Subject: Tail servo for micro helicopters

Hello,

We make servos and small drives for the builders of model helicopters. Several of them want a small digital servo that sets the pitch of the tail blades, and we have nothing light and fast enough. We'd like you to design one that we can build at 50,000 a year.

From a 4.8 V receiver supply it must turn 60° in 0.03 s unloaded, stall at 78 mN·m, and work through a flight at 26 mN·m. It may draw 1 A at most. It follows the usual 1 to 2 ms pulse over 60° each way, and its lead ends in the universal three-way plug for 0.64 mm pins at 2.54 mm pitch.

The helicopter frames are fixed. The servo slides in from the side between two lugs, into a pocket 23.4 × 12 mm, and is held by two 1.6 mm screws 28 mm apart. There is room for 19 mm below the lugs' top face and 12 mm above it. The lead leaves at one end, below the lug. Our horns fit a 3.9 mm spline with 25 teeth and a 1.6 mm centre screw. With lead and plug it should weigh no more than 9 g, because it often rides far back on the machine.

It flies outdoors from 0 to 40 °C, in dust and damp air, but not in rain. If the blades jam with the power on, it has to survive a minute of that.

The finished servo should cost us no more than 6 dollars to build, labour included. We run presses, die casting, injection moulding, automatic lathes, gear hobbing down to module 0.3, and a circuit board line. Sintered, metal injection moulded, forged and rubber parts, plating, printing, motors and small hardware come from regular suppliers.

Could you send us a design with your reasons?

Regards,
Product manager, small drives

---

**How much reduction fits between two lugs**

I start with the motor, because speed and torque together leave it little freedom. Turning 60° in 0.03 s is 333 rpm. An 8 × 12 mm coreless motor for 4.8 V, wound to use the 1 A, runs at 37,400 rpm unloaded and stalls at 1.2 mN·m and 0.99 A. Speed therefore allows a reduction of about 112. Torque asks for 78 / 1.2 = 65 after losses, which is a ratio of 98 if the train passes 66%. I settle on 104:1: 1.2 × 104 × 0.66 = 82 mN·m stalled, and 37,400 / 104 = 360 rpm, or 0.028 s. Wound for 34,000 rpm and 0.9 A, the same motor would take 0.031 s before any friction. A motor with an iron core would be cheaper, but its heavier rotor reverses more slowly, and a tail servo reverses all the time.

Three meshes would be simpler than four. The motor pinion is hobbed, so module 0.3 is its floor. Eight teeth of that size drive a 30-tooth wheel, about as large as the 12 mm pocket takes, and that gives 3.75. The last mesh carries the stall and needs coarse teeth, which leaves it 2.75. The middle mesh would then have to give 104 / (3.75 × 2.75) = 10. Even at module 0.25 that is an 80-tooth wheel, 20 mm across. So there are four meshes: 8:30, 11:37, 10:30 and 8:22.

Set out in a row, four meshes would need about 5.7 + 3 × 6 = 23.7 mm between the first and last axes, more than the whole pocket. I fold the train onto three lines instead. Gears 1 and 3 run loose on one steel pin, and gear 2 idles under the output gear on the output's own axis. The pin stands 6.02 mm from the output and 5.72 mm from the motor. The widest wheel is 9.55 mm across and turns in a 9.9 mm room, with 0.85 mm of case wall beside it.

**Teeth that hold a stall**

At 78 mN·m the last mesh carries 78 / 4.4 = 17.7 N. It has module 0.4 and a 3 mm face. At a pinion tooth's tip the force leans by 43°, so 17.7 / cos 20° × cos 43° = 13.8 N bends the tooth, and its root sees 6 × 13.8 × 0.72 / (3 × 0.67²) = 44 MPa. A closer estimate is 42 MPa, or 61 with the notch at the root, and 64 at the 82 mN·m that the motor may reach. Acetal yields at 65 to 70, but at 40 °C at about 55 to 60, so there it would fall short. PEEK yields near 100 MPa, and at about 90 at 40 °C. That holds a stall and leaves more to spare for a blow against the end stops, which I haven't calculated and which has to be worked out before release.

Metal gears would settle the strength, but the four gears hold about 450 mm³. In brass they would add some 3 g and break the 9 g limit, and cutting them would strain the 6 dollar aim. So all four are moulded in PEEK, which costs more than acetal and needs a hotter mould. Nylon would run quieter in gear 1, which turns at 9,970 rpm against the brass pinion. But gear 1's own pinion sees 28 MPa, or 41 with the notch, and damp nylon yields at about 40.

I shift gear 1's wheel teeth inward by 0.6 of a module against the motor pinion's 0.45 outward. This gives the mesh about 0.07 mm of backlash, as room for a motor shaft and a pressed pinion that don't run quite true. At the horn it is only 0.03°.

**The output and its sensor**

The output gear turns in a plain 4.2 mm bore, 1.4 mm long, in the roof of the cover. At stall a 10 mm horn pushes with 7.8 N. Even if that and the tooth force both fell on this bore, the pressure would be 25.5 / (4.14 × 1.2) = 5 MPa, at a standstill. A ball bearing would add cost for little gain at 360 rpm.

The potentiometer sits directly below, on the same axis, so no gear play comes between it and the horn. Its D shaft drives into the output gear and is also that gear's lower support. It must not be crushed when someone presses a horn on. A push therefore passes through the shaft's end to the floor of its well after 0.05 mm, while the shaft floats 0.2 mm in its body. A pull lands on the cover's roof.

A lug on the output gear meets two stops in the cover at 95° each way, before the 220° track runs out. At stall the contact sees 78 / 3.8 = 20.5 N on 0.5 × 1.45 mm, or 28 MPa.

**Case, moulds and fits**

The motor stands upright at the end away from the lead, located by its nose under a 1.1 mm deck. The wheels run above the deck and the potentiometer sits in a step down beside the motor. This stack gives three polycarbonate mouldings: a middle case open at the bottom, a cover with tower and tabs, and a cap. At 50,000 a year moulding is the cheap route, and it puts a seat for each of the three shaft lines into one part. Stepped joints at both seams locate the parts and keep dust out. Four 1 × 18 mm tapping screws go in from below, through cap and case, and reach 3.2 mm into the cover.

The fits are the price of having no bushes. The output journal has 0.06 mm of play and the gear bores 0.04. At an ordinary moulding tolerance of ±0.05 on both bore and journal some outputs would bind. At ±0.02 they keep at least 0.02 mm, so these core pins are ground and the moulding has to be held closely. The gear pin lies between two blind sockets 12.1 mm apart. I buy it as a ground shaft of 12 mm, 0/-0.1, because a common dowel could come too long.

The motor pinion is the one cut gear, hobbed in brass and pressed on a knurl.

**Board, lead and a jammed tail**

The control board is 11 × 9 × 0.8 mm and lies flat in the cap, 0.4 mm clear of the motor. It carries the controller, a four-transistor bridge and a shunt resistor that measures the motor's current. Two wires run to the motor and three to the potentiometer, with slack folded inside so that the board can be soldered outside the case. The lead is three bonded 28 AWG wires with an elastomer relief moulded onto it. The relief's flange stands behind the end wall, to keep a tug off the solder.

Stalled, the motor takes 4.8 × 0.99 = 4.75 W. When the wiper has stood off its target for 2 s, the controller is to cut the duty to a third, about 1.6 W. I estimate 66 K of warming at the case if that lasts. After a minute the controller is to switch the motor off until the plug has been pulled.

**Putting it together**

The motor goes in from below and the potentiometer from above, both already wired, and both are glued. Then come the pin, gears 1, 2 and 3, silicone grease, the output gear at mid-travel, and the cover. The programmed board is soldered, pressed into the cap and closed in from below. The same four screws open the servo again, and the moulded gears come out without unsoldering anything, the output gear with a pull.

**Against the request**

- Pocket: met as drawn, about 23.1 × 11.9 mm over the labels in 23.4 × 12. Moulding tolerance and play at the seams could use up the last 0.1 mm, so the case must be made narrower. The tabs have 2 mm holes, 28 mm apart.
- Height: met, 17.1 of 19 mm below the lugs' top face and 10.4 of 12 mm above it. That leaves 1.6 mm over the spline for horn and screw head, to be checked with your horns. The lead leaves at one end, 12 mm below that face.
- Mass: to be weighed. It is 7.5 g nominal, and I estimate about 8 g with the plug, but the lead's wires and the board's components add over half a gram. That is close to 9 g, so the case walls must be thinned if it weighs more.
- Stall torque: missed at 40 °C, and to be tested at room temperature. I calculate 81 mN·m at 20 °C under the current cap below. At 40 °C the winding's resistance is some 8% higher, which leaves 82 / 1.08 = 76 mN·m, and less once the motor is warm from work. A reduction of about 108 would give 79 mN·m at 40 °C and still turn 60° in 0.029 s before friction, but the model doesn't have that. A warm motor would lose that gain again, so it needs a winding of lower resistance but the same torque per ampere, still capped at 0.97 A. The last pinion's PEEK teeth bear a stall at 40 °C, with at most 64 MPa against about 90. The torque rests on the 66% efficiency, so the test is needed, with the servo warm from work because PEEK softens too.
- Working torque: the torque itself is met by calculation, at a third of stall and about 0.3 A. Speed falls by a third there, to roughly 0.042 s. Holding still at that torque takes the same third of the duty as a jam, which makes up to 66 K of warming, or 106 °C at the case on a 40 °C day. The motor's losses must come down before release, by faster switching, and then a whole flight is to be tested.
- Speed: missed from standstill, and to be tested at full speed. The 0.028 s is calculated at the motor's free speed, and whether friction fits in the rest is to be tested. Run-up doesn't fit: a rotor of some 0.03 g·cm² takes about 0.01 s to reach 3,900 rad/s with 1.2 mN·m, which makes 0.038 s from standstill. If the 0.03 s is to count from there, it needs more than 1 A, which is yours to grant. A stronger motor, its heat and the load on the teeth would then have to be worked out, and the model doesn't have that.
- Travel: the mechanism meets 60° each way, with stops at 95°. Following the pulse rests on firmware still to be written, so that is to be tested.
- Current: to be tested. Left alone, a stall would only just stay within 1 A, with 0.99 A for the motor and a few milliamps for the electronics. At 0 °C the cold winding would take some 8% more, and a reversal at full speed could briefly draw almost double. The board therefore measures the motor's current, and firmware still to be written is to cap it at 0.97 A through the duty, which slows reversals a little. A stall still gives 82 × 0.97 / 0.99, or about 81 mN·m.
- Horn and plug: met, with the 3.9 mm, 25-tooth spline, a pilot hole for the 1.6 mm screw and the universal plug at 2.54 mm pitch.
- Dust and damp: joints and gears are laid out for both, to be tested from 0 to 40 °C. There is no gasket, so water gets in.
- One minute jammed: to be tested. It depends on firmware still to be written, and there is no fuse or heat sensor. At 40 °C outdoors, the full 66 K would make a case that burns fingers, so the controller is to switch the motor off after that minute, and a watchdog is to do so if its program hangs. Neither stops a shorted bridge, so the board needs a fuse.
- Cost: not costed. Bought parts, PEEK and the time for soldering have to be priced at 50,000 a year and summed against the 6 dollars before release. Moulded gears, plain bearings and only four screws serve it; the precision moulding and the PEEK work against it.

The weak spot that I would watch is free play. I estimate 2.2° at the horn, which is a lot for a tail. It comes from the running fits and from backlash that keeps plastic teeth from jamming. There is no brake either, so the blades hold their pitch only under power. How much play do your builders accept? Less needs closer fits or a spring on the output.

design.py (build123d, millimetres) builds the pieces and their assembly, and ends with product, the parts list, where each made piece names the folder of its shop programs. Its other words: bodies: what moves as one, the first standing still; joins: how the copies of a body hold; joints: a tree, each at 0 in the pose drawn; stops: copies that meet at the end of a range; couples: gears, screws, belts and cables; cables: drawn only; order: each copy with the way it comes from, and how far; show: about six seconds of the product at work; yearly: how many are made in a year; spec: the ratings, loads, sizes and flows of such a product; drives: what moves each axis; tools: tool points with their payload.

FILE: design.py
"""Sub-micro digital tail servo for model helicopters: 4.8 V, 78 mN m, 0.03 s per 60 degrees, 7.5 g."""
from collections import namedtuple
from math import acos, cos, degrees, pi, radians, sin, tan

from build123d import *


# Case: three mouldings, widest at the lower seam
LENGTH, WIDTH, CORNER_R = 23, 11.8, 1.1
CAP_H, MIDDLE_H, COVER_H, TOWER_H = 3.8, 11.9, 5.4, 3.5
WALL = 1.1
DRAFT, CAP_DRAFT = 0.5, 2
EDGE_R, BASE_R, INSIDE_R, BLEND_R = 0.4, 0.6, 0.3, 0.5
STEP_W, STEP_H, STEP_PLAY = 0.5, 0.4, 0.1  # stepped dust joint at both seams
LEAD_IN, EDGE_BREAK = 0.15, 0.1
RIB_T, RIB_REACH = 0.8, 0.8
CAP_RIB_X, CAP_RIB_PITCH, CAP_RIB_T = -1.8, 6.4, 1
DECK_DROP = 0.5  # the gear deck lies below the upper seam
SEAM_Z = CAP_H + MIDDLE_H
DECK_Z = SEAM_Z - DECK_DROP
UNDER_DECK_Z = DECK_Z - WALL
SHOULDER_Z = SEAM_Z + COVER_H
TOWER_Z = SHOULDER_Z + TOWER_H
ROOF_Z = TOWER_Z - WALL
TOP_INSET = MIDDLE_H * tan(radians(DRAFT))

# Cover: tower, boss and mounting tabs
TOWER_D = 11.5
CREASE_R, FOOT_R = 0.4, 0.3
BOSS_D = 6.4
PIP_D, PIP_H = 2.2, 0.45
LIP_D, LIP_H, LIP_R = 6, 0.3, 0.25
DIMPLE_D, DIMPLE_DEPTH, DIMPLE_X = 1.7, 0.1, 1.6
TAB_SPAN, TAB_ROOT_W, TAB_TIP_W, TAB_T, TAB_R, TAB_RISE = 32, 9.4, 7.5, 1.1, 1.6, 1.4
MOUNT_PITCH, MOUNT_D = 28, 2
MARK_DEPTH = 0.05  # the tool's marks on shoulder and tabs
INSERT_LINE_X, INSERT_LINE_W = -5, 0.15
ROOF_MARK_D, ROOF_MARK_X, ROOF_MARK_Y = 2.4, -8.7, 2.7
TAB_MARK_D, TAB_MARK_X, TAB_MARK_Y = 1.8, 13.4, 2.6

# Case screws
SCREW_D, SCREW_L, SCREW_HEAD_D, SCREW_HEAD_H = 1, 18, 1.9, 0.8
SCREW_HOLE_D, PILOT_D, PILOT_DEPTH = 1.2, 0.85, 4.3
POST_R, LONG_POST_R, HEAD_NOTCH_R, HEAD_NOTCH_W, HEAD_NOTCH_H, HEAD_BOSS_R = 1.3, 1.6, 1.05, 1.8, 0.95, 1.9
SCREW_INSET = 1.55
SCREW_X, SCREW_Y = LENGTH / 2 - SCREW_INSET, WIDTH / 2 - SCREW_INSET

# Gear train, 104:1 in four meshes
# At 78 mN m, with all plays taken up and one pair of teeth bearing, the roots of the four meshes see 17, 28, 37 and 42 MPa;
# the last is 61 MPa with its notch, and PEEK yields near 100, or about 90 at 40 degrees C. The contact ratios are 1.21, 1.32, 1.34 and 1.24
Teeth = namedtuple("Teeth", "count module shift addendum dedendum")
# The first wheel is shifted further in than its pinion is out, which leaves room for runout of the motor's shaft and pressed pinion
MOTOR_PINION, WHEEL_1 = Teeth(8, 0.3, 0.45, 0.9, 1.25), Teeth(30, 0.3, -0.6, 1.1, 1.25)
PINION_1, WHEEL_2 = Teeth(11, 0.25, 0.25, 1.05, 1.05), Teeth(37, 0.25, -0.25, 0.85, 1.25)
PINION_2, WHEEL_3 = Teeth(10, 0.3, 0.25, 1.05, 1.1), Teeth(30, 0.3, -0.25, 0.9, 1.25)
PINION_3, OUTPUT_WHEEL = Teeth(8, 0.4, 0.2, 1.05, 1.05), Teeth(22, 0.4, -0.2, 0.85, 1.25)
FACE_1, FACE_2, FACE_3, OUTPUT_FACE = 0.8, 0.9, 1.6, 3
PRESSURE_ANGLE, TOOTH_THINNING, MESH_PLAY = 20, 0.01, 0.02
DECK_GAP, GAP_1, GAP_2, GAP_3, END_PLAY = 0.2, 0.35, 0.45, 0.3, 0.05  # 0.2 stays between two wheels when all end plays go the wrong way
BORE_PLAY, SEAT_PLAY = 0.04, 0.02  # bores and seats are moulded to size, on ground core pins
GATE_CIRCLE_R, GATE_WELL_D, GATE_WELL_DEPTH, GATES = 2.2, 1.2, 0.25, 3  # the gates' stubs lie sunk in the wheels' undersides
WHEEL_ROOM_D, TOWER_ROOM_D, PINION_ROOM_D, COLLAR_D, COLLAR_H, RIM_GAP = 9.9, 9.7, 4.6, 2.2, 0.1, 4
OUTPUT_X, PIN_CENTRES, MOTOR_CENTRES = 5.5, 6, 5.7
PIN_X = OUTPUT_X - PIN_CENTRES - MESH_PLAY
MOTOR_X = PIN_X - MOTOR_CENTRES - MESH_PLAY
GEAR_1_Z = DECK_Z + DECK_GAP
GEAR_2_Z = GEAR_1_Z + FACE_1 + GAP_1
GEAR_3_Z = GEAR_2_Z + FACE_2 + GAP_2
OUTPUT_Z = GEAR_3_Z + FACE_3 + GAP_3
PIN_D, PIN_L, PIN_BOSS_D, PIN_SOCKET_H, PIN_PLAY = 1.2, 12, 2.8, 1.1, 0.1  # a push fit, captive between two blind sockets
PIN_SEAT_Z = OUTPUT_Z + OUTPUT_FACE + GAP_3
PIN_Z = PIN_SEAT_Z + PIN_SOCKET_H - PIN_PLAY - PIN_L

# Output: 3.9 mm micro servo spline with 25 teeth
SPLINE_D, SPLINE_ROOT_D, SPLINE_TEETH, SPLINE_H, SPLINE_LAND, SPLINE_CHAMFER = 3.9, 3.5, 25, 2.2, 0.12, 0.3
HORN_GAP = 0.4  # the horn seats on the journal's shoulder, this far above the cover's lip
HORN_PILOT_D, HORN_PILOT_DEPTH = 1.3, 4  # for a 1.6 mm horn screw
THRUST_D, CORING_D, CORING_HUB_D, CORING_DEPTH, GATE_RING_D = 5.8, 5.6, 3.2, 1.5, 7
TRAVEL, LUG_ANGLE, LUG_R, LUG_GAP, STOP_ANGLE = 95, 36, 4.5, 0.1, 25  # end stops
BEARING_D, JOURNAL_PLAY = 4.2, 0.06
SPLINE_Z = TOWER_Z + LIP_H + HORN_GAP

# Coreless motor and its pinion
MOTOR_D, MOTOR_L, MOTOR_END_H, MOTOR_NOSE_D, MOTOR_NOSE_H, MOTOR_TAIL_H = 8, 12, 1, 3.5, 0.8, 0.3
MOTOR_SHAFT_D, MOTOR_SHAFT_OUT, MOTOR_SHAFT_IN = 0.8, 2.8, 10
MOTOR_TAG_Y, MOTOR_TAG_W, MOTOR_TAG_T, MOTOR_TAG_H = 2.6, 1, 0.2, 0.6
CRADLE_DEPTH, BULKHEAD_T, GLUE_GAP, MOTOR_PAD_D, MOTOR_PAD_GAP = 6, 1.2, 0.1, 2.4, 0.1
PINION_L, PINION_PRESS = 1.6, 0.01
KNURL_D, KNURL_W, KNURL_L, KNURL_RIDGES = 0.9, 0.08, 1, 6  # on the shaft's end, for the pinion's drilled bore
SLEEVE_PLAY = 0.02  # of the shafts in motor and potentiometer

# Feedback potentiometer in its well
# A pull on the spline lands on the tower's roof after END_PLAY, and a push on the well's floor, through the shaft's end;
# the shaft floats further than that in the potentiometer, and gear 2 under the output gear, so neither takes thrust
POT_D, POT_FLATS, POT_H, POT_BUSH_D, POT_EDGE = 8.8, 7.8, 3, 2.2, 0.3
POT_SHAFT_D, POT_SHAFT_FLAT, POT_KEY_L = 1.4, 0.4, 2.6
POT_TIP_H, POT_COLLAR_H, POT_FLOAT = 0.2, 0.3, 0.2
POT_RIB_PITCH, POT_RIB_REACH, WELL_X, WELL_FLOOR_T = 2.8, 1, 1.3, 1.3
KEY_PRESS, CRUSH_D, CRUSH_PITCH, CRUSH = 0.03, 0.4, 0.6, 0.1  # two ribs in the output gear bear on the shaft's flat
POT_LUG_X, POT_LUG_PITCH, POT_LUG_W, POT_LUG_T, POT_LUG_H = 2.8, 2, 1, 0.3, 1.2
WINDOW_L, WINDOW_W = 5.8, 1.8
POT_Z = DECK_Z - POT_H

# Control board and the holes for its wires, from its middle
BOARD_L, BOARD_W, BOARD_T, BOARD_CORNER, BOARD_X = 11, 9, 0.8, 1.2, 3.7
BOARD_PLAY, BOARD_PRESS, BOARD_LEAD_IN = 0.1, 0.1, 0.4
WIRE_HOLE_D = 0.6
LEAD_HOLES = [(-4.3, -1.6), (-4.3, 0), (-4.3, 1.6)]  # pulse, supply, ground
MOTOR_HOLES = [(-4.5, -3.5), (-4.5, 3.5)]
POT_HOLES = [(3.8, -3.2), (4.4, -2), (4.4, 2.4)]  # supply, wiper, ground
BOARD_TOP_Z = CAP_H - BOARD_PLAY
BOARD_Z = BOARD_TOP_Z - BOARD_T

# Lead and its relief
LEAD_D, LEAD_WEB, WIRE_D = 0.9, 0.5, 0.5
LEAD_BEND_R, WIRE_BEND_R, ARCH_Z, FOLD_X = 3 * LEAD_D, 3 * WIRE_D, 7.5, 1.2  # the slack inside
RELIEF_OUT, RELIEF_W, RELIEF_H, RELIEF_R = 3.5, 4.6, 2.1, 0.4
RELIEF_NECK_W, RELIEF_PINCH, RELIEF_PLAY, NOTCH_LEAD_IN = 3.5, 0.2, 0.1, 0.3
FLANGE_W, FLANGE_H, FLANGE_T = 4.8, 3.7, 0.9  # behind the wall
LEAD_Z = CAP_H + (RELIEF_H - RELIEF_PINCH) / 2

# Universal receiver plug, three sockets at 2.54 mm for 0.64 mm square pins
PLUG_L, PLUG_W, PLUG_H, PLUG_PITCH, PLUG_KEY, PLUG_NOSE = 14, 7.9, 2.6, 2.54, 0.6, 0.8
PLUG_CAVITY, PLUG_MOUTH, PLUG_WINDOW_L, CONTACT_L, CONTACT_T = 1.7, 1, 2, 10, 0.2
PLUG_X, PLUG_Y = 20, 23

# Labels, left unprinted
FILM_T, LABEL_R = 0.1, 0.5
LABEL_L, LABEL_H, LABEL_Z = 12, 8.2, 11
STICKER_L, STICKER_H, STICKER_Z = 6.2, 6.2, 10.7

ON_BASE = (Align.CENTER, Align.CENTER, Align.MIN)
HANGING = (Align.CENTER, Align.CENTER, Align.MAX)
UP, DOWN = [0, 0, 1], [0, 0, -1]


def level(z):
    return Plane.XY.offset(z)


def drafted(outline, depth, angle=DRAFT, end_r=0):
    """A pocket or rib that narrows upward, its end rounded by end_r."""
    with BuildPart() as prism:
        extrude(outline, amount=depth, taper=angle)
        if end_r:
            fillet(prism.edges().group_by(Axis.Z)[-1], end_r)
    return prism.part


def drafted_down(outline, z, depth, angle=DRAFT, end_r=0):
    """The same, hanging from z."""
    return Pos(0, 0, z) * Rot(180, 0, 0) * drafted(outline, depth, angle, end_r)


def screw_places():
    return GridLocations(2 * SCREW_X, 2 * SCREW_Y, 2, 2)


def case_outline(inset=0, post_r=0):
    """The case in plan, drawn in by inset; with post_r, less the four screw posts."""
    with BuildSketch() as outline:
        RectangleRounded(LENGTH - 2 * inset, WIDTH - 2 * inset, max(CORNER_R - inset, BASE_R))
        if post_r:
            with screw_places():
                Circle(post_r, mode=Mode.SUBTRACT)
    return outline.sketch


def room_outline(inset, post_r):
    """The inside of a case part in plan, blended into its screw posts."""
    with BuildSketch() as outline:
        add(case_outline(inset, post_r))
        fillet(outline.vertices(), BLEND_R)
    return outline.sketch


def polar(radius, angle):
    return radius * cos(radians(angle)), radius * sin(radians(angle))


def sector(inner_r, outer_r, start, angle):
    """A part of a ring."""
    with BuildSketch() as part_ring:
        with BuildLine():
            inner = CenterArc((0, 0), inner_r, start, angle)
            outer = CenterArc((0, 0), outer_r, start, angle)
            Line(inner @ 0, outer @ 0)
            Line(inner @ 1, outer @ 1)
        make_face()
    return part_ring.sketch


def tip_radius(teeth):
    return teeth.module * (teeth.count / 2 + teeth.shift + teeth.addendum)


def gear_outline(teeth):
    """Involute teeth with round roots; one tooth points along +x."""
    alpha, pitch = radians(PRESSURE_ANGLE), 360 / teeth.count
    pitch_r = teeth.module * teeth.count / 2
    base_r, tip_r = pitch_r * cos(alpha), tip_radius(teeth)
    root_r = pitch_r + teeth.module * (teeth.shift - teeth.dedendum)
    foot_r = max(base_r, root_r + 0.25 * teeth.module)
    thickness = teeth.module * (pi / 2 + 2 * teeth.shift * tan(alpha)) - TOOTH_THINNING

    def flank(radius, angle, side):
        roll = acos(base_r / radius)
        return polar(radius, angle + side * degrees(thickness / pitch_r / 2 + tan(alpha) - alpha - tan(roll) + roll))

    radii = (foot_r, (foot_r + tip_r) / 2, tip_r)
    with BuildSketch() as outline:
        with BuildLine():
            for angle in (n * pitch for n in range(teeth.count)):
                ThreePointArc([flank(r, angle, -1) for r in radii])
                ThreePointArc(flank(tip_r, angle, -1), polar(tip_r, angle), flank(tip_r, angle, 1))
                ThreePointArc([flank(r, angle, 1) for r in reversed(radii)])
                ThreePointArc(flank(foot_r, angle, 1), polar(root_r, angle + pitch / 2), flank(foot_r, angle + pitch, -1))
        make_face()
    return outline.sketch


def gap_toward(teeth, angle):
    """Turns a gear so that a tooth gap points along that angle."""
    return Rot(0, 0, angle + 180 / teeth.count)


def keyed_outline(press=0):
    """The potentiometer's D shaft, or a bore that is tight on it."""
    with BuildSketch() as outline:
        Circle((POT_SHAFT_D - press) / 2)
        with Locations((POT_SHAFT_FLAT, 0)):
            Rectangle(POT_SHAFT_D, POT_SHAFT_D, align=(Align.MIN, Align.CENTER), mode=Mode.SUBTRACT)
    return outline.sketch


def pot_outline(play=0):
    with BuildSketch() as outline:
        Circle((POT_D + play) / 2)
        Rectangle(2 * POT_D, POT_FLATS + play, mode=Mode.INTERSECT)
    return outline.sketch


def ribbon_outline():
    """The lead's three wires and the webs between them."""
    with BuildSketch() as outline:
        Rectangle(2 * LEAD_D, LEAD_WEB)
        with GridLocations(LEAD_D, 0, 3, 1):
            Circle(LEAD_D / 2)
    return outline.sketch


def board_outline(play=0):
    """The corners at the lead end lie against the screw posts."""
    with BuildSketch() as outline:
        Rectangle(BOARD_L + 2 * play, BOARD_W + 2 * play)
        chamfer(outline.vertices().group_by(Axis.X)[-1], BOARD_CORNER)
    return outline.sketch


def tower_outline():
    with BuildSketch() as outline:
        with Locations((OUTPUT_X, 0)):
            Circle(TOWER_D / 2)
        with Locations((PIN_X, 0)):
            Circle(BOSS_D / 2)
        for side in (0, -1):
            fillet(outline.vertices().sort_by(Axis.Y)[side], CREASE_R)
    return outline.sketch


def make_bottom_cap():
    with BuildPart() as cap:
        add(drafted_down(case_outline(), CAP_H, CAP_H, CAP_DRAFT))
        fillet(cap.edges().group_by(Axis.Z)[0], BASE_R)
        # Tongue of the lower seam; its gap locates the relief
        extrude(level(CAP_H) * case_outline(STEP_W + STEP_PLAY, POST_R + STEP_PLAY), amount=STEP_H)
        extrude(level(CAP_H) * case_outline(WALL, POST_R), amount=STEP_H, mode=Mode.SUBTRACT)
        with Locations((LENGTH / 2, 0, CAP_H)):
            Box(4 * WALL, RELIEF_NECK_W + RELIEF_PLAY, STEP_H, align=ON_BASE, mode=Mode.SUBTRACT)
        add(drafted_down(room_outline(WALL, POST_R), CAP_H, CAP_H - WALL, CAP_DRAFT, INSIDE_R), mode=Mode.SUBTRACT)
        # Bosses over the screw heads
        with BuildSketch(level(WALL)):
            with screw_places():
                Circle(HEAD_BOSS_R)
            add(case_outline(STEP_W), mode=Mode.INTERSECT)
        extrude(amount=HEAD_NOTCH_H)
        # Three ribs a side
        with BuildSketch(level(WALL)):
            with Locations((CAP_RIB_X, 0)), GridLocations(CAP_RIB_PITCH, WIDTH - 2 * WALL - RIB_REACH + STEP_W, 3, 2):
                Rectangle(CAP_RIB_T, RIB_REACH + STEP_W)
        extrude(amount=CAP_H - WALL, taper=DRAFT)
        # The board is pushed down a lead-in onto ledges in the ribs; ribs and screw posts grip its edges
        extrude(Pos(BOARD_X, 0, BOARD_Z) * board_outline(-BOARD_PRESS / 2), amount=CAP_H - BOARD_Z, mode=Mode.SUBTRACT)
        add(drafted_down(Pos(BOARD_X, 0) * board_outline(LEAD_IN), CAP_H, BOARD_LEAD_IN, 30), mode=Mode.SUBTRACT)
        # A pad backs the motor's tail
        with Locations((MOTOR_X, 0, WALL)):
            Cylinder(MOTOR_PAD_D / 2, UNDER_DECK_Z - MOTOR_L - MOTOR_TAIL_H - MOTOR_PAD_GAP - WALL, align=ON_BASE)
        # A counterbore for each screw head, open at the corner
        with BuildSketch():
            with screw_places():
                Circle(HEAD_NOTCH_R)
            with GridLocations(LENGTH, WIDTH, 2, 2):
                Rectangle(2 * HEAD_NOTCH_W, 2 * HEAD_NOTCH_W)
        extrude(amount=HEAD_NOTCH_H, mode=Mode.SUBTRACT)
        with screw_places():
            Hole(SCREW_HOLE_D / 2)
    return cap.part


def make_middle_case():
    deck, under_deck, pin_boss = DECK_Z - CAP_H, UNDER_DECK_Z - CAP_H, GEAR_1_Z - END_PLAY - CAP_H
    floor, under_floor = POT_Z - CAP_H, POT_Z - WELL_FLOOR_T - CAP_H
    rib_w = RIB_REACH + STEP_W
    rib_span = WIDTH - 2 * WALL - RIB_REACH + STEP_W
    bulkhead_x = MOTOR_X + MOTOR_D / 2 + BULKHEAD_T / 2 - LEAD_IN
    with BuildPart() as case:
        extrude(case_outline(), amount=MIDDLE_H, taper=DRAFT)
        # A rim on the seam locates the cover; it is open beside the first wheel
        with BuildSketch(level(MIDDLE_H)):
            add(case_outline(TOP_INSET + STEP_W + STEP_PLAY, POST_R + STEP_PLAY))
            add(case_outline(TOP_INSET + WALL), mode=Mode.SUBTRACT)
            with Locations((PIN_X, 0)):
                Rectangle(RIM_GAP, WIDTH, mode=Mode.SUBTRACT)
        extrude(amount=STEP_H)
        add(drafted(room_outline(WALL, LONG_POST_R), under_deck, end_r=INSIDE_R), mode=Mode.SUBTRACT)
        # At the lead end the deck steps down into a well for the potentiometer
        with BuildSketch(mode=Mode.PRIVATE) as step:
            add(case_outline(STEP_W))
            split(bisect_by=Plane.YZ.offset(WELL_X - WALL))
        add(drafted_down(step.sketch, deck, deck - under_floor))
        gear_room = room_outline(TOP_INSET + WALL, LONG_POST_R)
        with BuildSketch(mode=Mode.PRIVATE) as well:
            add(gear_room)
            split(bisect_by=Plane.YZ.offset(WELL_X))
            fillet(well.vertices().group_by(Axis.X)[0], BLEND_R)
        add(drafted_down(well.sketch, MIDDLE_H, MIDDLE_H - floor), mode=Mode.SUBTRACT)
        add(drafted_down(gear_room, MIDDLE_H, DECK_DROP), mode=Mode.SUBTRACT)
        with Locations((PIN_X, 0, MIDDLE_H)):
            Hole(WHEEL_ROOM_D / 2, DECK_DROP)
        # Five ribs and the well's wall centre and key the potentiometer; its lugs pass the floor one way round only
        with BuildSketch(level(floor)):
            with Locations((OUTPUT_X, 0)), GridLocations(POT_RIB_PITCH, WIDTH - 2 * WALL - POT_RIB_REACH + STEP_W, 2, 2):
                Rectangle(RIB_T, POT_RIB_REACH + STEP_W)
            with Locations((OUTPUT_X + POT_D / 2, 0)):
                Rectangle(rib_w, RIB_T)
        extrude(amount=POT_H, taper=DRAFT)
        extrude(Pos(OUTPUT_X, 0, floor) * pot_outline(SEAT_PLAY), amount=POT_H, mode=Mode.SUBTRACT)
        add(drafted_down(Pos(OUTPUT_X, 0) * pot_outline(SEAT_PLAY + 2 * LEAD_IN), deck, 2 * LEAD_IN, 30), mode=Mode.SUBTRACT)
        with BuildSketch(Plane((OUTPUT_X + POT_LUG_X, 0, floor))):
            SlotOverall(WINDOW_L, WINDOW_W, rotation=90)
        extrude(amount=-WELL_FLOOR_T, mode=Mode.SUBTRACT)
        # Ribs that stiffen the floor and keep the board in the cap
        for x, root in ((OUTPUT_X - POT_RIB_PITCH / 2, under_floor), (OUTPUT_X + POT_RIB_PITCH / 2, under_floor), (bulkhead_x + RIB_T / 2, under_deck)):
            with BuildSketch(mode=Mode.PRIVATE) as ribs:
                with Locations((x, 0)), GridLocations(0, rib_span, 1, 2):
                    Rectangle(RIB_T, rib_w)
            add(drafted_down(ribs.sketch, root + STEP_H, root + STEP_H))
        # Motor cradle: a bulkhead, two ribs and the end wall
        with BuildSketch(mode=Mode.PRIVATE) as cradle:
            with Locations((bulkhead_x, 0)):
                Rectangle(BULKHEAD_T, WIDTH - 2 * STEP_W)
            with Locations((MOTOR_X, 0)), GridLocations(0, rib_span - 2 * LEAD_IN, 1, 2):
                Rectangle(RIB_T, rib_w)
        add(drafted_down(cradle.sketch, under_deck + STEP_H, CRADLE_DEPTH + STEP_H))
        # Boss and socket for the gear pin, and the motor's seats
        with Locations((PIN_X, 0, under_floor)):
            Cylinder(PIN_BOSS_D / 2, pin_boss - under_floor, align=ON_BASE)
        with Locations((PIN_X, 0, pin_boss)):
            CounterSinkHole(PIN_D / 2, PIN_D / 2 + LEAD_IN, pin_boss + CAP_H - PIN_Z)
        with Locations(Plane((MOTOR_X, 0, under_deck - CRADLE_DEPTH), z_dir=(0, 0, -1))):
            CounterSinkHole((MOTOR_D + GLUE_GAP) / 2, MOTOR_D / 2 + LEAD_IN, CRADLE_DEPTH, 60)
        with Locations(Plane((MOTOR_X, 0, under_deck), z_dir=(0, 0, -1))):
            CounterSinkHole((MOTOR_NOSE_D + SEAT_PLAY) / 2, MOTOR_NOSE_D / 2 + LEAD_IN, WALL)
        # Rebate for the cap's tongue, and the notch for the relief
        with BuildSketch():
            add(case_outline(STEP_W, POST_R))
            add(case_outline(WALL + STEP_PLAY), mode=Mode.SUBTRACT)
        extrude(amount=STEP_H + STEP_PLAY, mode=Mode.SUBTRACT)
        with BuildSketch(Plane.YZ.offset(LENGTH / 2)):
            Rectangle(RELIEF_NECK_W, RELIEF_H - RELIEF_PINCH, align=(Align.CENTER, Align.MIN))
            Trapezoid(RELIEF_NECK_W + 2 * NOTCH_LEAD_IN, NOTCH_LEAD_IN, 45, align=(Align.CENTER, Align.MIN))
        extrude(amount=-WALL - STEP_W, mode=Mode.SUBTRACT)
        # Screw holes, drafted from both ends
        mouth_r = SCREW_HOLE_D / 2 + TOP_INSET / 2
        with Locations((0, 0, MIDDLE_H / 2)), screw_places():
            Cone(mouth_r, SCREW_HOLE_D / 2, MIDDLE_H / 2, align=HANGING, mode=Mode.SUBTRACT)
            Cone(SCREW_HOLE_D / 2, mouth_r, MIDDLE_H / 2, align=ON_BASE, mode=Mode.SUBTRACT)
    return case.part


def make_top_cover():
    ceiling, roof, top = COVER_H - WALL, ROOF_Z - SEAM_Z, TOWER_Z - SEAM_Z
    with BuildPart() as cover:
        extrude(case_outline(TOP_INSET), amount=TAB_RISE)
        extrude(level(TAB_RISE) * case_outline(TOP_INSET), amount=COVER_H - TAB_RISE, taper=DRAFT)
        fillet(cover.edges().group_by(Axis.Z)[-1], EDGE_R)
        # Gear tower and pin boss, blended into the shoulder
        extrude(level(ceiling) * tower_outline(), amount=top - ceiling, taper=DRAFT)
        fillet(cover.edges(Select.NEW), FOOT_R)
        fillet(cover.edges().group_by(Axis.Z)[-1], EDGE_R)
        # The lip of the output bearing, the pip over the gear pin, and the dimple between them
        for x, diameter, height, radius in ((OUTPUT_X, LIP_D, LIP_H, LIP_R), (PIN_X, PIP_D, PIP_H, EDGE_R)):
            with Locations((x, 0, top)):
                Cylinder(diameter / 2, height, align=ON_BASE)
            fillet(cover.edges().group_by(Axis.Z)[-1], radius)
        with Locations((DIMPLE_X, 0, top)):
            Hole(DIMPLE_D / 2, DIMPLE_DEPTH)
        # Mounting tabs for the 23.4 x 12 cut-out of a sub-micro servo, blended into the walls on top
        root_x = LENGTH / 2 - WALL / 2
        with BuildSketch(level(TAB_RISE)) as tabs:
            Polygon((root_x, -TAB_ROOT_W / 2), (TAB_SPAN / 2, -TAB_TIP_W / 2), (TAB_SPAN / 2, TAB_TIP_W / 2), (root_x, TAB_ROOT_W / 2), align=None)
            fillet(tabs.vertices().group_by(Axis.X)[-1], TAB_R)
            with Locations((MOUNT_PITCH / 2, 0)):
                Circle(MOUNT_D / 2, mode=Mode.SUBTRACT)
            mirror(about=Plane.YZ)
        extrude(amount=TAB_T)
        fillet(cover.edges(Select.NEW).filter_by(Axis.Y).group_by(Axis.Z)[-1], FOOT_R)
        # Gear room; the walls are relieved beside the wheels
        add(drafted(room_outline(TOP_INSET + WALL, POST_R), ceiling, end_r=INSIDE_R), mode=Mode.SUBTRACT)
        rooms = ((PIN_X, WHEEL_ROOM_D, ceiling), (OUTPUT_X, WHEEL_ROOM_D, GEAR_3_Z - SEAM_Z + INSIDE_R), (OUTPUT_X, TOWER_ROOM_D, roof), (PIN_X, PINION_ROOM_D, roof))
        for x, diameter, height in rooms:
            with BuildSketch(mode=Mode.PRIVATE) as room:
                with Locations((x, 0)):
                    Circle(diameter / 2)
            add(drafted(room.sketch, height, end_r=INSIDE_R), mode=Mode.SUBTRACT)
        extrude(case_outline(TOP_INSET + STEP_W, POST_R), amount=STEP_H + STEP_PLAY, mode=Mode.SUBTRACT)
        # Two stops for the output gear's lug
        swing = TRAVEL + LUG_ANGLE / 2
        stop_h = ROOF_Z - OUTPUT_Z - OUTPUT_FACE - LUG_GAP
        for start in (swing, -swing - STOP_ANGLE):
            stop = sector(THRUST_D / 2 + LEAD_IN, TOWER_D / 2 - STEP_W, start, STOP_ANGLE)
            extrude(Pos(OUTPUT_X, 0, roof) * stop, amount=stop_h, dir=(0, 0, -1))
        # The output's plain bearing, the pin's socket and the screws' pilot holes, each with a lead-in
        with Locations(Plane((OUTPUT_X, 0, roof), z_dir=(0, 0, -1))):
            CounterSinkHole(BEARING_D / 2, BEARING_D / 2 + LEAD_IN, WALL + LIP_H)
        with Locations((PIN_X, 0, roof)):
            Cylinder(PIN_BOSS_D / 2, ROOF_Z - PIN_SEAT_Z, align=HANGING)
        with Locations(Plane((PIN_X, 0, PIN_SEAT_Z - SEAM_Z), z_dir=(0, 0, -1))):
            CounterSinkHole(PIN_D / 2, PIN_D / 2 + LEAD_IN, PIN_SOCKET_H)
        with Locations(Plane.YX), GridLocations(2 * SCREW_Y, 2 * SCREW_X, 2, 2):
            CounterSinkHole(PILOT_D / 2, SCREW_HOLE_D / 2, PILOT_DEPTH)
        # Round marks on the shoulder and the tabs, and the line of a tool insert across the shoulder
        with Locations((ROOF_MARK_X, 0, COVER_H)), GridLocations(0, 2 * ROOF_MARK_Y, 1, 2):
            Hole(ROOF_MARK_D / 2, MARK_DEPTH)
        with Locations((0, 0, TAB_RISE + TAB_T)), GridLocations(2 * TAB_MARK_X, 2 * TAB_MARK_Y, 2, 2):
            Hole(TAB_MARK_D / 2, MARK_DEPTH)
        with Locations((INSERT_LINE_X, 0, COVER_H)):
            Box(INSERT_LINE_W, WIDTH, 2 * MARK_DEPTH, mode=Mode.SUBTRACT)
    return cover.part


def compound_gear(wheel, face, pinion, length, shaft_d, toward):
    """A wheel, its pinion and a thrust collar in one moulding, which runs loose on its shaft."""
    with BuildPart() as gear:
        extrude(Rot(0, 0, toward) * gear_outline(wheel), amount=face)
        extrude(level(face) * gap_toward(pinion, toward) * gear_outline(pinion), amount=length - COLLAR_H - face)
        Cylinder(COLLAR_D / 2, length, align=ON_BASE)
        with Locations(Plane.YX):
            CounterSinkHole((shaft_d + BORE_PLAY) / 2, shaft_d / 2 + LEAD_IN)
        with PolarLocations(GATE_CIRCLE_R, GATES):
            Cone(GATE_WELL_D / 2, GATE_WELL_D / 2 - GATE_WELL_DEPTH, GATE_WELL_DEPTH, align=ON_BASE, mode=Mode.SUBTRACT)
    return gear.part


def make_gear_1():
    return compound_gear(WHEEL_1, FACE_1, PINION_1, GEAR_3_Z - GEAR_1_Z - END_PLAY, PIN_D, 0)


def make_gear_2():
    """It keeps an end play of its own when the output gear is pushed home."""
    return compound_gear(WHEEL_2, FACE_2, PINION_2, OUTPUT_Z - GEAR_2_Z - 2 * END_PLAY, POT_SHAFT_D, 180)


def make_gear_3():
    return compound_gear(WHEEL_3, FACE_3, PINION_3, PIN_SEAT_Z - GEAR_3_Z - END_PLAY, PIN_D, 0)


def make_output_gear():
    shoulder, foot = ROOF_Z - END_PLAY - OUTPUT_Z, SPLINE_Z - OUTPUT_Z
    top, pitch = foot + SPLINE_H, 360 / SPLINE_TEETH
    land = degrees(SPLINE_LAND / SPLINE_D)
    with BuildPart() as gear:
        extrude(Rot(0, 0, 180) * gear_outline(OUTPUT_WHEEL), amount=OUTPUT_FACE)
        Cylinder(THRUST_D / 2, shoulder, align=ON_BASE)
        Cylinder((BEARING_D - JOURNAL_PLAY) / 2, foot, align=ON_BASE)
        # The stop lug runs out from the thrust collar, over teeth that never mesh
        extrude(sector(BEARING_D / 2, LUG_R, -LUG_ANGLE / 2, LUG_ANGLE), amount=ROOF_Z - LUG_GAP - OUTPUT_Z, dir=(0, 0, 1))
        # Spline, chamfered for the horn
        tooth = ((SPLINE_D, -land), (SPLINE_D, land), (SPLINE_ROOT_D, pitch / 2))
        with BuildSketch(level(foot)):
            Polygon([polar(d / 2, n * pitch + angle) for n in range(SPLINE_TEETH) for d, angle in tooth], align=None)
        extrude(amount=SPLINE_H)
        with BuildSketch(Plane.XZ):
            Polygon((SPLINE_D / 2 - SPLINE_CHAMFER, top), (SPLINE_D / 2 + SPLINE_CHAMFER, top), (SPLINE_D / 2 + SPLINE_CHAMFER, top - 2 * SPLINE_CHAMFER), align=None)
        revolve(axis=Axis.Z, mode=Mode.SUBTRACT)
        with Locations((0, 0, top)):
            CounterSinkHole(HORN_PILOT_D / 2, HORN_PILOT_D / 2 + LEAD_IN, HORN_PILOT_DEPTH)
        # Cored from below, with a sunk ring for its gates; the potentiometer's shaft bottoms in the D bore
        with BuildSketch(mode=Mode.PRIVATE) as coring:
            Circle(CORING_D / 2)
            Circle(CORING_HUB_D / 2, mode=Mode.SUBTRACT)
        add(drafted(coring.sketch, CORING_DEPTH, CAP_DRAFT, INSIDE_R), mode=Mode.SUBTRACT)
        with BuildSketch():
            Circle(GATE_RING_D / 2)
            Circle(GATE_CIRCLE_R, mode=Mode.SUBTRACT)
        extrude(amount=GATE_WELL_DEPTH, mode=Mode.SUBTRACT)
        with BuildSketch():
            add(keyed_outline(KEY_PRESS))
            with Locations((POT_SHAFT_FLAT - CRUSH + CRUSH_D / 2, 0)), GridLocations(0, CRUSH_PITCH, 1, 2):
                Circle(CRUSH_D / 2, mode=Mode.SUBTRACT)
        extrude(amount=POT_KEY_L, mode=Mode.SUBTRACT)
        Cone(POT_SHAFT_D / 2 + LEAD_IN, POT_SHAFT_FLAT - LEAD_IN, POT_SHAFT_D / 2 - POT_SHAFT_FLAT + 2 * LEAD_IN, align=ON_BASE, mode=Mode.SUBTRACT)
    return gear.part


def make_motor_pinion():
    with BuildPart() as pinion:
        extrude(gear_outline(MOTOR_PINION), amount=PINION_L)
        with Locations(Plane.YX):
            CounterSinkHole(MOTOR_SHAFT_D / 2, MOTOR_SHAFT_D / 2 + LEAD_IN, counter_sink_angle=90)
    return pinion.part


def make_lead_relief():
    """Moulded onto the lead. Its neck lies in the notch of the end wall, whose outer face is x = 0, and its flange behind the wall."""
    neck_l = WALL + RELIEF_PLAY
    with BuildPart() as relief:
        with BuildSketch(Plane.YZ):
            RectangleRounded(RELIEF_W, RELIEF_H, RELIEF_R)
        extrude(amount=RELIEF_OUT)
        Box(neck_l, RELIEF_NECK_W, RELIEF_H, align=(Align.MAX, Align.CENTER, Align.CENTER))
        with BuildSketch(Plane.YZ.offset(-neck_l)):
            RectangleRounded(FLANGE_W, FLANGE_H, RELIEF_R)
        extrude(amount=-FLANGE_T)
        extrude(Plane.YZ.offset(RELIEF_OUT) * ribbon_outline(), amount=-RELIEF_OUT - neck_l - FLANGE_T, mode=Mode.SUBTRACT)
    return relief.part


def make_control_board():
    with BuildPart() as board:
        extrude(board_outline(), amount=BOARD_T)
        with Locations(LEAD_HOLES + MOTOR_HOLES + POT_HOLES):
            Hole(WIRE_HOLE_D / 2)
    return board.part


def film(length, height):
    with BuildPart() as label:
        with BuildSketch():
            RectangleRounded(length, height, LABEL_R)
        extrude(amount=FILM_T)
    return label.part


def make_side_label():
    return film(LABEL_L, LABEL_H)


def make_end_sticker():
    return film(STICKER_L, STICKER_H)


def make_motor_can():
    # Solid, without its magnet, winding and sleeves
    with BuildPart() as can:
        Cylinder(MOTOR_D / 2, MOTOR_L - MOTOR_END_H, align=HANGING)
        fillet(can.edges().group_by(Axis.Z)[-1], EDGE_R)
        Cylinder(MOTOR_NOSE_D / 2, MOTOR_NOSE_H, align=ON_BASE)
        chamfer(can.edges().group_by(Axis.Z)[-1], LEAD_IN)
        Hole((MOTOR_SHAFT_D + PINION_PRESS + SLEEVE_PLAY) / 2, MOTOR_SHAFT_IN + END_PLAY)
    return can.part


def make_motor_end_cap():
    """Brush holder with two solder tags."""
    with BuildPart() as end:
        Cylinder(MOTOR_D / 2, MOTOR_END_H, align=ON_BASE)
        chamfer(end.edges().group_by(Axis.Z)[0], LEAD_IN)
        Cylinder(MOTOR_NOSE_D / 2, MOTOR_TAIL_H, align=HANGING)
        with GridLocations(0, 2 * MOTOR_TAG_Y, 1, 2):
            Box(MOTOR_TAG_T, MOTOR_TAG_W, MOTOR_TAG_H, align=HANGING)
    return end.part


def make_motor_shaft():
    with BuildPart() as shaft:
        with Locations((0, 0, MOTOR_SHAFT_OUT)):
            Cylinder((MOTOR_SHAFT_D + PINION_PRESS) / 2, MOTOR_SHAFT_OUT + MOTOR_SHAFT_IN, align=HANGING)
        chamfer(shaft.edges().group_by(Axis.Z)[-1], EDGE_BREAK)
        with BuildSketch(level(MOTOR_SHAFT_OUT - PINION_L)):
            with PolarLocations(KNURL_D / 2, KNURL_RIDGES):
                Polygon((0, 0), (-KNURL_W, KNURL_W), (-KNURL_W, -KNURL_W), align=None)
        extrude(amount=KNURL_L)
    return shaft.part


def make_potentiometer_body():
    # Solid, without its track and wiper
    with BuildPart() as body:
        extrude(pot_outline(), amount=POT_H)
        chamfer(body.edges().group_by(Axis.Z)[0], POT_EDGE)
        Cylinder(POT_BUSH_D / 2, GEAR_2_Z - END_PLAY - POT_Z, align=ON_BASE)
        chamfer(body.edges().group_by(Axis.Z)[-1], EDGE_BREAK)
        with Locations(Plane.YX):
            CounterBoreHole((POT_SHAFT_D + SLEEVE_PLAY) / 2, POT_BUSH_D / 2 + POT_FLOAT, END_PLAY + POT_TIP_H + POT_COLLAR_H + POT_FLOAT)
    return body.part


def make_potentiometer_shaft():
    key_z = OUTPUT_Z - POT_Z - END_PLAY
    with BuildPart() as shaft:
        Cylinder(POT_SHAFT_D / 2, key_z, align=ON_BASE)
        with Locations((0, 0, POT_TIP_H)):
            Cylinder(POT_BUSH_D / 2, POT_COLLAR_H, align=ON_BASE)
        extrude(level(key_z) * keyed_outline(), amount=POT_KEY_L)
        chamfer(shaft.edges().group_by(Axis.Z)[-1], EDGE_BREAK)
    return shaft.part


def make_potentiometer_lug():
    with BuildPart() as lug:
        Box(POT_LUG_T, POT_LUG_W, POT_LUG_H, align=HANGING)
        fillet(lug.edges().filter_by(Axis.X).group_by(Axis.Z)[0], EDGE_R)
    return lug.part


def make_gear_pin():
    with BuildPart() as pin:
        Cylinder(PIN_D / 2, PIN_L, align=ON_BASE)
        chamfer(pin.edges().filter_by(GeomType.CIRCLE), PIN_D / 10)
    return pin.part


def make_case_screw():
    with BuildPart() as screw:
        Cylinder(SCREW_HEAD_D / 2, SCREW_HEAD_H, align=ON_BASE)
        fillet(screw.edges().group_by(Axis.Z)[-1], EDGE_R)
        Cylinder(SCREW_D / 2, SCREW_L, align=HANGING)
        with Locations((0, 0, SCREW_HEAD_H)), PolarLocations(0, 2, angular_range=180):
            Box(SCREW_D, SCREW_D / 4, SCREW_HEAD_H / 2, align=HANGING, mode=Mode.SUBTRACT)
    return screw.part


def make_plug_housing():
    """The wires enter at x = 0; two bevelled edges key it."""
    with BuildPart() as plug:
        Box(PLUG_L, PLUG_W, PLUG_H, align=(Align.MAX, Align.CENTER, Align.CENTER))
        chamfer(plug.edges().filter_by(Axis.X).group_by(Axis.Z)[0], PLUG_KEY)
        with GridLocations(0, PLUG_PITCH, 1, 3):
            Box(PLUG_L - PLUG_NOSE, PLUG_CAVITY, PLUG_CAVITY, align=(Align.MAX, Align.CENTER, Align.CENTER), mode=Mode.SUBTRACT)
            Box(PLUG_L, PLUG_MOUTH, PLUG_MOUTH, align=(Align.MAX, Align.CENTER, Align.CENTER), mode=Mode.SUBTRACT)
        with Locations((-PLUG_L / 2 - PLUG_WINDOW_L, 0)), GridLocations(0, PLUG_PITCH, 1, 3):
            Box(PLUG_WINDOW_L, PLUG_CAVITY, PLUG_H, align=ON_BASE, mode=Mode.SUBTRACT)
    return plug.part


def make_plug_contact():
    # Without its contact spring, latch and crimp wings
    with BuildPart() as contact:
        with BuildSketch(Plane.YZ):
            RectangleRounded(PLUG_CAVITY, PLUG_CAVITY, CONTACT_T)
            Rectangle(PLUG_MOUTH, PLUG_MOUTH, mode=Mode.SUBTRACT)
        extrude(amount=CONTACT_L)
    return contact.part


def on_wall(half_size, z, turn):
    """Lays a label on a drafted wall of the middle case."""
    return Rot(0, 0, turn) * Pos(0, -half_size + (z - CAP_H) * tan(radians(DRAFT)), z) * Rot(90 - DRAFT, 0, 0)

if __name__ == "__main__":
    case_screw, lug, contact = make_case_screw(), make_potentiometer_lug(), make_plug_contact()
    assembly = Compound(children=[
        Location((0, 0, CAP_H)) * make_middle_case(),  # Middle case-1
        Location((0, 0, 0)) * make_bottom_cap(),  # Bottom cap-1
        Location((0, 0, SEAM_Z)) * make_top_cover(),  # Top cover-1
        Location((OUTPUT_X, 0, OUTPUT_Z)) * make_output_gear(),  # Output gear-1
        Location((PIN_X, 0, GEAR_3_Z)) * make_gear_3(),  # Gear 3-1
        Location((OUTPUT_X, 0, GEAR_2_Z)) * make_gear_2(),  # Gear 2-1
        Location((PIN_X, 0, GEAR_1_Z)) * make_gear_1(),  # Gear 1-1
        Location((PIN_X, 0, PIN_Z)) * make_gear_pin(),  # Gear pin-1
        Location((MOTOR_X, 0, UNDER_DECK_Z + MOTOR_SHAFT_OUT - PINION_L)) * gap_toward(MOTOR_PINION, 0) * make_motor_pinion(),  # Motor pinion-1
        Location((MOTOR_X, 0, UNDER_DECK_Z)) * make_motor_can(),  # Motor can-1
        Location((MOTOR_X, 0, UNDER_DECK_Z - MOTOR_L)) * make_motor_end_cap(),  # Motor end cap-1
        Location((MOTOR_X, 0, UNDER_DECK_Z)) * make_motor_shaft(),  # Motor shaft-1
        Location((OUTPUT_X, 0, POT_Z)) * make_potentiometer_body(),  # Potentiometer body-1
        Location((OUTPUT_X, 0, POT_Z + END_PLAY)) * make_potentiometer_shaft(),  # Potentiometer shaft-1
        *[Location((OUTPUT_X + POT_LUG_X, n * POT_LUG_PITCH, POT_Z)) * lug for n in (-1, 0, 1)],  # Potentiometer lug
        Location((BOARD_X, 0, BOARD_Z)) * make_control_board(),  # Control board-1
        Location((LENGTH / 2, 0, LEAD_Z)) * make_lead_relief(),  # Lead relief-1
        *[Location((0, 0, HEAD_NOTCH_H)) * place * Rot(180, 0, 0) * case_screw for place in screw_places()],  # Case screw
        on_wall(WIDTH / 2, LABEL_Z, 0) * make_side_label(),  # Side label-1
        on_wall(LENGTH / 2, STICKER_Z, -90) * make_end_sticker(),  # End sticker-1
        Location((PLUG_X, PLUG_Y, PLUG_H / 2)) * make_plug_housing(),  # Plug housing-1
        *[Location((PLUG_X - PLUG_L + PLUG_NOSE, PLUG_Y + n * PLUG_PITCH, PLUG_H / 2)) * contact for n in (-1, 0, 1)],  # Plug contact
    ])

# The lead's middle wire from the relief to the plug: a point, its heading, and the way across the three wires
LEAD_LOOP = [
    ((21, 0, 4.6), (1, 0, -0.1), (0, 1, 0)),
    ((28, 0.4, 3.2), (1, 0.1, -0.26), (-0.1, 1, 0)),
    ((36.5, 1.4, 1.4), (1, 0.1, -0.04), (-0.1, 1, 0)),
    ((44, 1.8, 3.4), (1, 0, 0.56), (0, 1, 0)),
    ((51.8, 2, 8.7), (1, 0.1, 0.9), (-0.1, 1, 0)),
    ((54.2, 2.9, 12), (0, 0.4, 1), (0.3, 1, -0.4)),
    ((52.2, 5.4, 12.9), (-1, 1, -0.3), (0.95, 1, 0.15)),
    ((46, 15, 7.8), (-0.6, 1, -0.55), (1, 0.75, 0.25)),
    ((36.5, 22.3, 2.8), (-1, 0.3, -0.3), (0.3, 1, 0)),
]


def on_case(point, direction):
    return ["case", list(point), list(direction)]


def lead_wire(n, colour):
    """One of the lead's three wires, from its hole in the board over a slack arch to the relief, and on to its contact in the plug."""
    hole_x, hole_y = LEAD_HOLES[n + 1]
    x, y = BOARD_X + hole_x, n * LEAD_D
    inside = [on_case((x, hole_y, BOARD_TOP_Z), UP), on_case((x + LEAD_BEND_R, (hole_y + y) / 2, BOARD_TOP_Z + LEAD_BEND_R), (1, 0, 0)),
              on_case((LENGTH / 2 - WALL - RELIEF_PLAY - FLANGE_T, y, LEAD_Z), (1, 0, 0)), on_case((LENGTH / 2 + RELIEF_OUT, y, LEAD_Z), (1, 0, 0))]
    loop = [on_case(Vector(point) + Vector(across).normalized() * y, way) for point, way, across in LEAD_LOOP]
    plug = [on_case((x, PLUG_Y + n * PLUG_PITCH, PLUG_H / 2), (-1, 0, 0)) for x in (PLUG_X, PLUG_X - PLUG_L + PLUG_NOSE + CONTACT_L)]
    return {"d": LEAD_D, "finish": colour + " plastic", "through": inside + loop + plug}


def motor_wire(n, colour):
    """It passes under the motor and arches up beside it; the arch is slack for soldering the board outside the case."""
    hole_x, hole_y = MOTOR_HOLES[n > 0]
    x, z = BOARD_X + hole_x, UNDER_DECK_Z - MOTOR_L - MOTOR_TAG_H + WIRE_D / 2
    riser_x = x - 1.5 * WIRE_BEND_R
    way = [on_case((MOTOR_X + MOTOR_TAG_T / 2, n * MOTOR_TAG_Y, z), (1, 0, 0)), on_case((riser_x - WIRE_BEND_R, (n * MOTOR_TAG_Y + hole_y) / 2, z), (1, n / 3, 0)),
           on_case((riser_x, hole_y, z + WIRE_BEND_R), UP), on_case((riser_x, hole_y, ARCH_Z - WIRE_BEND_R), UP), on_case((riser_x + WIRE_BEND_R, hole_y, ARCH_Z), (1, 0, 0)),
           on_case((riser_x + 2 * WIRE_BEND_R, hole_y, ARCH_Z - WIRE_BEND_R), DOWN), on_case((x, hole_y, BOARD_TOP_Z), (-1, 0, -2))]
    return {"d": WIRE_D, "finish": colour + " plastic", "through": way}


def pot_wire(n, colour):
    """It comes down through the well's window and is folded beside the lead; the fold is slack for soldering the board outside the case."""
    hole_x, hole_y = POT_HOLES[n + 1]
    x, y, z = OUTPUT_X + POT_LUG_X, n * POT_LUG_PITCH, POT_Z - POT_LUG_H
    way = [on_case((x, y, z), DOWN), on_case((x - WIRE_BEND_R, y, z - WIRE_BEND_R), (-1, 0, 0)), on_case((FOLD_X + WIRE_BEND_R, hole_y, z - WIRE_BEND_R), (-1, 0, 0)),
           on_case((FOLD_X, hole_y, z - 2 * WIRE_BEND_R), DOWN), on_case((FOLD_X + WIRE_BEND_R, hole_y, z - 3 * WIRE_BEND_R), (1, 0, 0)),
           on_case((BOARD_X + hole_x - WIRE_BEND_R, hole_y, z - 3 * WIRE_BEND_R), (1, 0, 0)), on_case((BOARD_X + hole_x, hole_y, z - 4 * WIRE_BEND_R), DOWN),
           on_case((BOARD_X + hole_x, hole_y, BOARD_TOP_Z), DOWN)]
    return {"d": WIRE_D, "finish": colour + " plastic", "through": way}


def shaft_line(name, x, z):
    return {"name": name, "type": "hinge", "on": "case", "moves": name, "at": [x, 0, z], "axis": [0, 0, 1]}


def mesh(follows, drive, wheel, pinion, between):
    return {"follows": follows, "drive": drive, "ratio": -wheel.count / pinion.count, "between": between}


SMOKE = "#161c1e clear plastic"
MOTOR = "coreless motor 8 x 12, knurled shaft 0.8, 4.8 V, 37400 rpm, 1.2 mN m at 0.99 A stalled"
POT = "servo potentiometer 8.8 x 3, 5k linear, 220 degrees, D shaft 1.4"
PLUG = "universal servo plug, 3 crimp sockets at 2.54 mm, 3 A"

product = {
    "name": "Sub-micro digital tail servo",
    "yearly": 50000,
    "pieces": {
        "Middle case": {"folder": "middle_case", "material": "PC", "finish": SMOKE},
        "Bottom cap": {"folder": "bottom_cap", "material": "PC", "finish": SMOKE},
        "Top cover": {"folder": "top_cover", "material": "PC", "finish": SMOKE},
        "Output gear": {"folder": "output_gear", "material": "PEEK", "finish": "#c8b592 plastic"},
        "Gear 3": {"folder": "gear_3", "material": "PEEK", "finish": "#c8b592 plastic"},
        "Gear 2": {"folder": "gear_2", "material": "PEEK", "finish": "#c8b592 plastic"},
        "Gear 1": {"folder": "gear_1", "material": "PEEK", "finish": "#c8b592 plastic"},
        "Motor pinion": {"folder": "motor_pinion", "material": "brass C360", "finish": "brass"},
        "Control board": {"folder": "control_board", "material": "FR4", "finish": "green"},
        "Lead relief": {"folder": "lead_relief", "material": "TPE", "finish": "black rubber"},
        "Side label": {"folder": "side_label", "material": "PET", "finish": "black plastic"},
        "End sticker": {"folder": "end_sticker", "material": "PET", "finish": "white plastic"},
        "Gear pin": {"bought": f"ground gear shaft {PIN_D} x {PIN_L}, hardened, length 0/-0.1", "material": "steel", "finish": "steel", "grams": 0.11},
        "Case screw": {"bought": f"TAPPING {SCREW_D}x{SCREW_L}"},
        "Motor can": {"bought": MOTOR, "material": "steel, nickel plated", "finish": "nickel", "grams": 2.45},
        "Motor end cap": {"bought": MOTOR, "material": "PA6", "finish": "light grey plastic", "grams": 0.1},
        "Motor shaft": {"bought": MOTOR, "material": "stainless steel", "finish": "steel", "grams": 0.05},
        "Potentiometer body": {"bought": POT, "material": "bakelite", "finish": "black plastic", "grams": 0.3},
        "Potentiometer shaft": {"bought": POT, "material": "stainless steel", "finish": "steel", "grams": 0.14},
        "Potentiometer lug": {"bought": POT, "material": "brass", "finish": "tin", "grams": 0.003},
        "Plug housing": {"bought": PLUG, "material": "PA6", "finish": "black plastic", "grams": 0.2},
        "Plug contact": {"bought": PLUG, "material": "brass", "finish": "gold", "grams": 0.05},
    },
    "bodies": {
        "case": ["Middle case-1"],
        "output": ["Output gear-1", "Potentiometer shaft-1"],
        "gear 3": ["Gear 3-1"],
        "gear 2": ["Gear 2-1"],
        "gear 1": ["Gear 1-1"],
        "rotor": ["Motor shaft-1", "Motor pinion-1"],
    },
    "joins": [
        ["Motor pinion-1", "Motor shaft-1", "press"],  # onto the knurl
        ["Motor can-1", "Middle case-1", "glue"],
        ["Potentiometer body-1", "Middle case-1", "glue"],  # a dab; it stands on the well's floor
        ["Output gear-1", "Potentiometer shaft-1", "press"],  # on the flat and its crush ribs
        ["Control board-1", "Bottom cap-1", "press"],  # between the ribs
        ["Side label-1", "Middle case-1", "glue"],  # self-adhesive
        ["End sticker-1", "Middle case-1", "glue"],  # self-adhesive
    ],
    "joints": [
        {**shaft_line("output", OUTPUT_X, TOWER_Z), "range": [-TRAVEL, TRAVEL]},
        shaft_line("gear 3", PIN_X, GEAR_3_Z),
        shaft_line("gear 2", OUTPUT_X, GEAR_2_Z),  # it idles on the potentiometer's shaft, which turns with the output
        shaft_line("gear 1", PIN_X, GEAR_1_Z),
        shaft_line("rotor", MOTOR_X, UNDER_DECK_Z),
    ],
    "stops": [{"joint": "output", "at": end, "between": ["Output gear-1", "Top cover-1"]} for end in (-TRAVEL, TRAVEL)],
    # Teeth and journals run in a silicone grease that polycarbonate bears
    "couples": [
        mesh("gear 3", "output", OUTPUT_WHEEL, PINION_3, ["Gear 3-1", "Output gear-1"]),
        mesh("gear 2", "gear 3", WHEEL_3, PINION_2, ["Gear 2-1", "Gear 3-1"]),
        mesh("gear 1", "gear 2", WHEEL_2, PINION_1, ["Gear 1-1", "Gear 2-1"]),
        mesh("rotor", "gear 1", WHEEL_1, MOTOR_PINION, ["Motor pinion-1", "Gear 1-1"]),
    ],
    # 1.2 mN m x 104 x 0.66 = 82 mN m stalled, a third of it running; 37400 rpm / 104 = 60 degrees in 0.028 s
    "drives": [{"joint": "output", "by": ["Motor can-1", "Motor shaft-1"], "rated": 0.026, "peak": 0.078, "speed": 2160, "brake": False}],
    # The running torque lifts 0.26 kg on a horn of 10 mm; no horn is fitted, so the tool point lies on the spline's axis
    "tools": [{"on": "Output gear-1", "at": [OUTPUT_X, 0, SPLINE_Z + SPLINE_H], "payload_kg": 0.26}],
    # Supply: one rail of 4.8 V from the receiver, 0.1 to 0.5 A at work and 1 A stalled, by the red and brown wires (28 AWG) to J1.
    # Command: a pulse of 1 to 2 ms for 60 degrees each way, 0.75 to 2.25 ms for 90, by the orange wire to J1 and through R1 to the controller U1.
    # Motor: 0.99 A stalled, from the H-bridge Q1 to Q4 (4 A) at J2, by the yellow and red wires; U1 reads its current at the shunt R2 and caps it at 0.97 A.
    # Stall: when the wiper has stood off its target for 2 s, U1 cuts the motor's duty to a third (1.6 W, 66 K on the case) until it moves again.
    # After a minute of that U1 switches the motor off until the plug is pulled; a watchdog switches it off if the program hangs.
    # Potentiometer: 1 mA from the rail at J3 by the red and black wires; its wiper goes to U1's converter by the white wire.
    # There is no brake and no stop button: pulling the plug cuts the drive.
    "cables": [
        lead_wire(-1, "#ff7a14"), lead_wire(0, "#d8141e"), lead_wire(1, "#2a1410"),
        motor_wire(-1, "yellow"), motor_wire(1, "red"),
        pot_wire(-1, "red"), pot_wire(0, "white"), pot_wire(1, "black"),
    ],
    "order": [
        {"put": ["Middle case-1"]},
        # Motor and potentiometer go in with their wires already soldered on; the free ends hang out of the case's open end
        {"group": "motor", "steps": [
            {"put": ["Motor can-1", "Motor end cap-1", "Motor shaft-1"]},
            {"put": ["Motor pinion-1"], "from": UP, "travel": 4}]},
        {"put": ["@motor"], "from": DOWN, "travel": 18},
        {"put": ["Potentiometer body-1", "Potentiometer shaft-1", *(f"Potentiometer lug-{n}" for n in (1, 2, 3))], "from": UP, "travel": 8},
        {"put": ["Gear pin-1"], "from": UP, "travel": 10},
        {"put": ["Gear 1-1"], "from": UP, "travel": 12},
        {"put": ["Gear 2-1"], "from": UP, "travel": 12},
        {"put": ["Gear 3-1"], "from": UP, "travel": 12},
        {"put": ["Output gear-1"], "from": UP, "travel": 10},
        {"put": ["Top cover-1"], "from": UP, "travel": 15},
        # The five wires and the lead are soldered to the programmed board outside the case; their slack folds in as the cap closes
        {"group": "base", "steps": [
            {"put": ["Bottom cap-1"]},
            {"put": ["Control board-1"], "from": UP, "travel": 4},
            {"put": ["Lead relief-1"], "from": UP, "travel": 4}]},
        {"put": ["@base"], "from": DOWN, "travel": 6},
        {"put": [f"Case screw-{n}" for n in (1, 2, 3, 4)], "from": DOWN, "travel": 22},
        {"put": ["Side label-1"], "from": [0, -1, 0], "travel": 5},
        {"put": ["End sticker-1"], "from": [-1, 0, 0], "travel": 8},
        {"put": ["Plug housing-1", *(f"Plug contact-{n}" for n in (1, 2, 3))], "from": [-1, 0, 0], "travel": 10},
    ],
    "show": [
        {"move": {"output": 60}, "seconds": 0.9},
        {"move": {"output": -60}, "seconds": 1.3},
        {"move": {"output": 15}, "seconds": 0.5},
        {"move": {"output": -15}, "seconds": 0.3},
        {"move": {"output": 90}, "seconds": 1},
        {"move": {"output": -90}, "seconds": 1.4},
        {"move": {"output": 0}, "seconds": 0.8},
    ],
    "spec": {"grams": 7.5, "volts": 4.8, "watts": 4.75, "loads": [{"joint": "output", "newton_metres": 0.078}]},
}
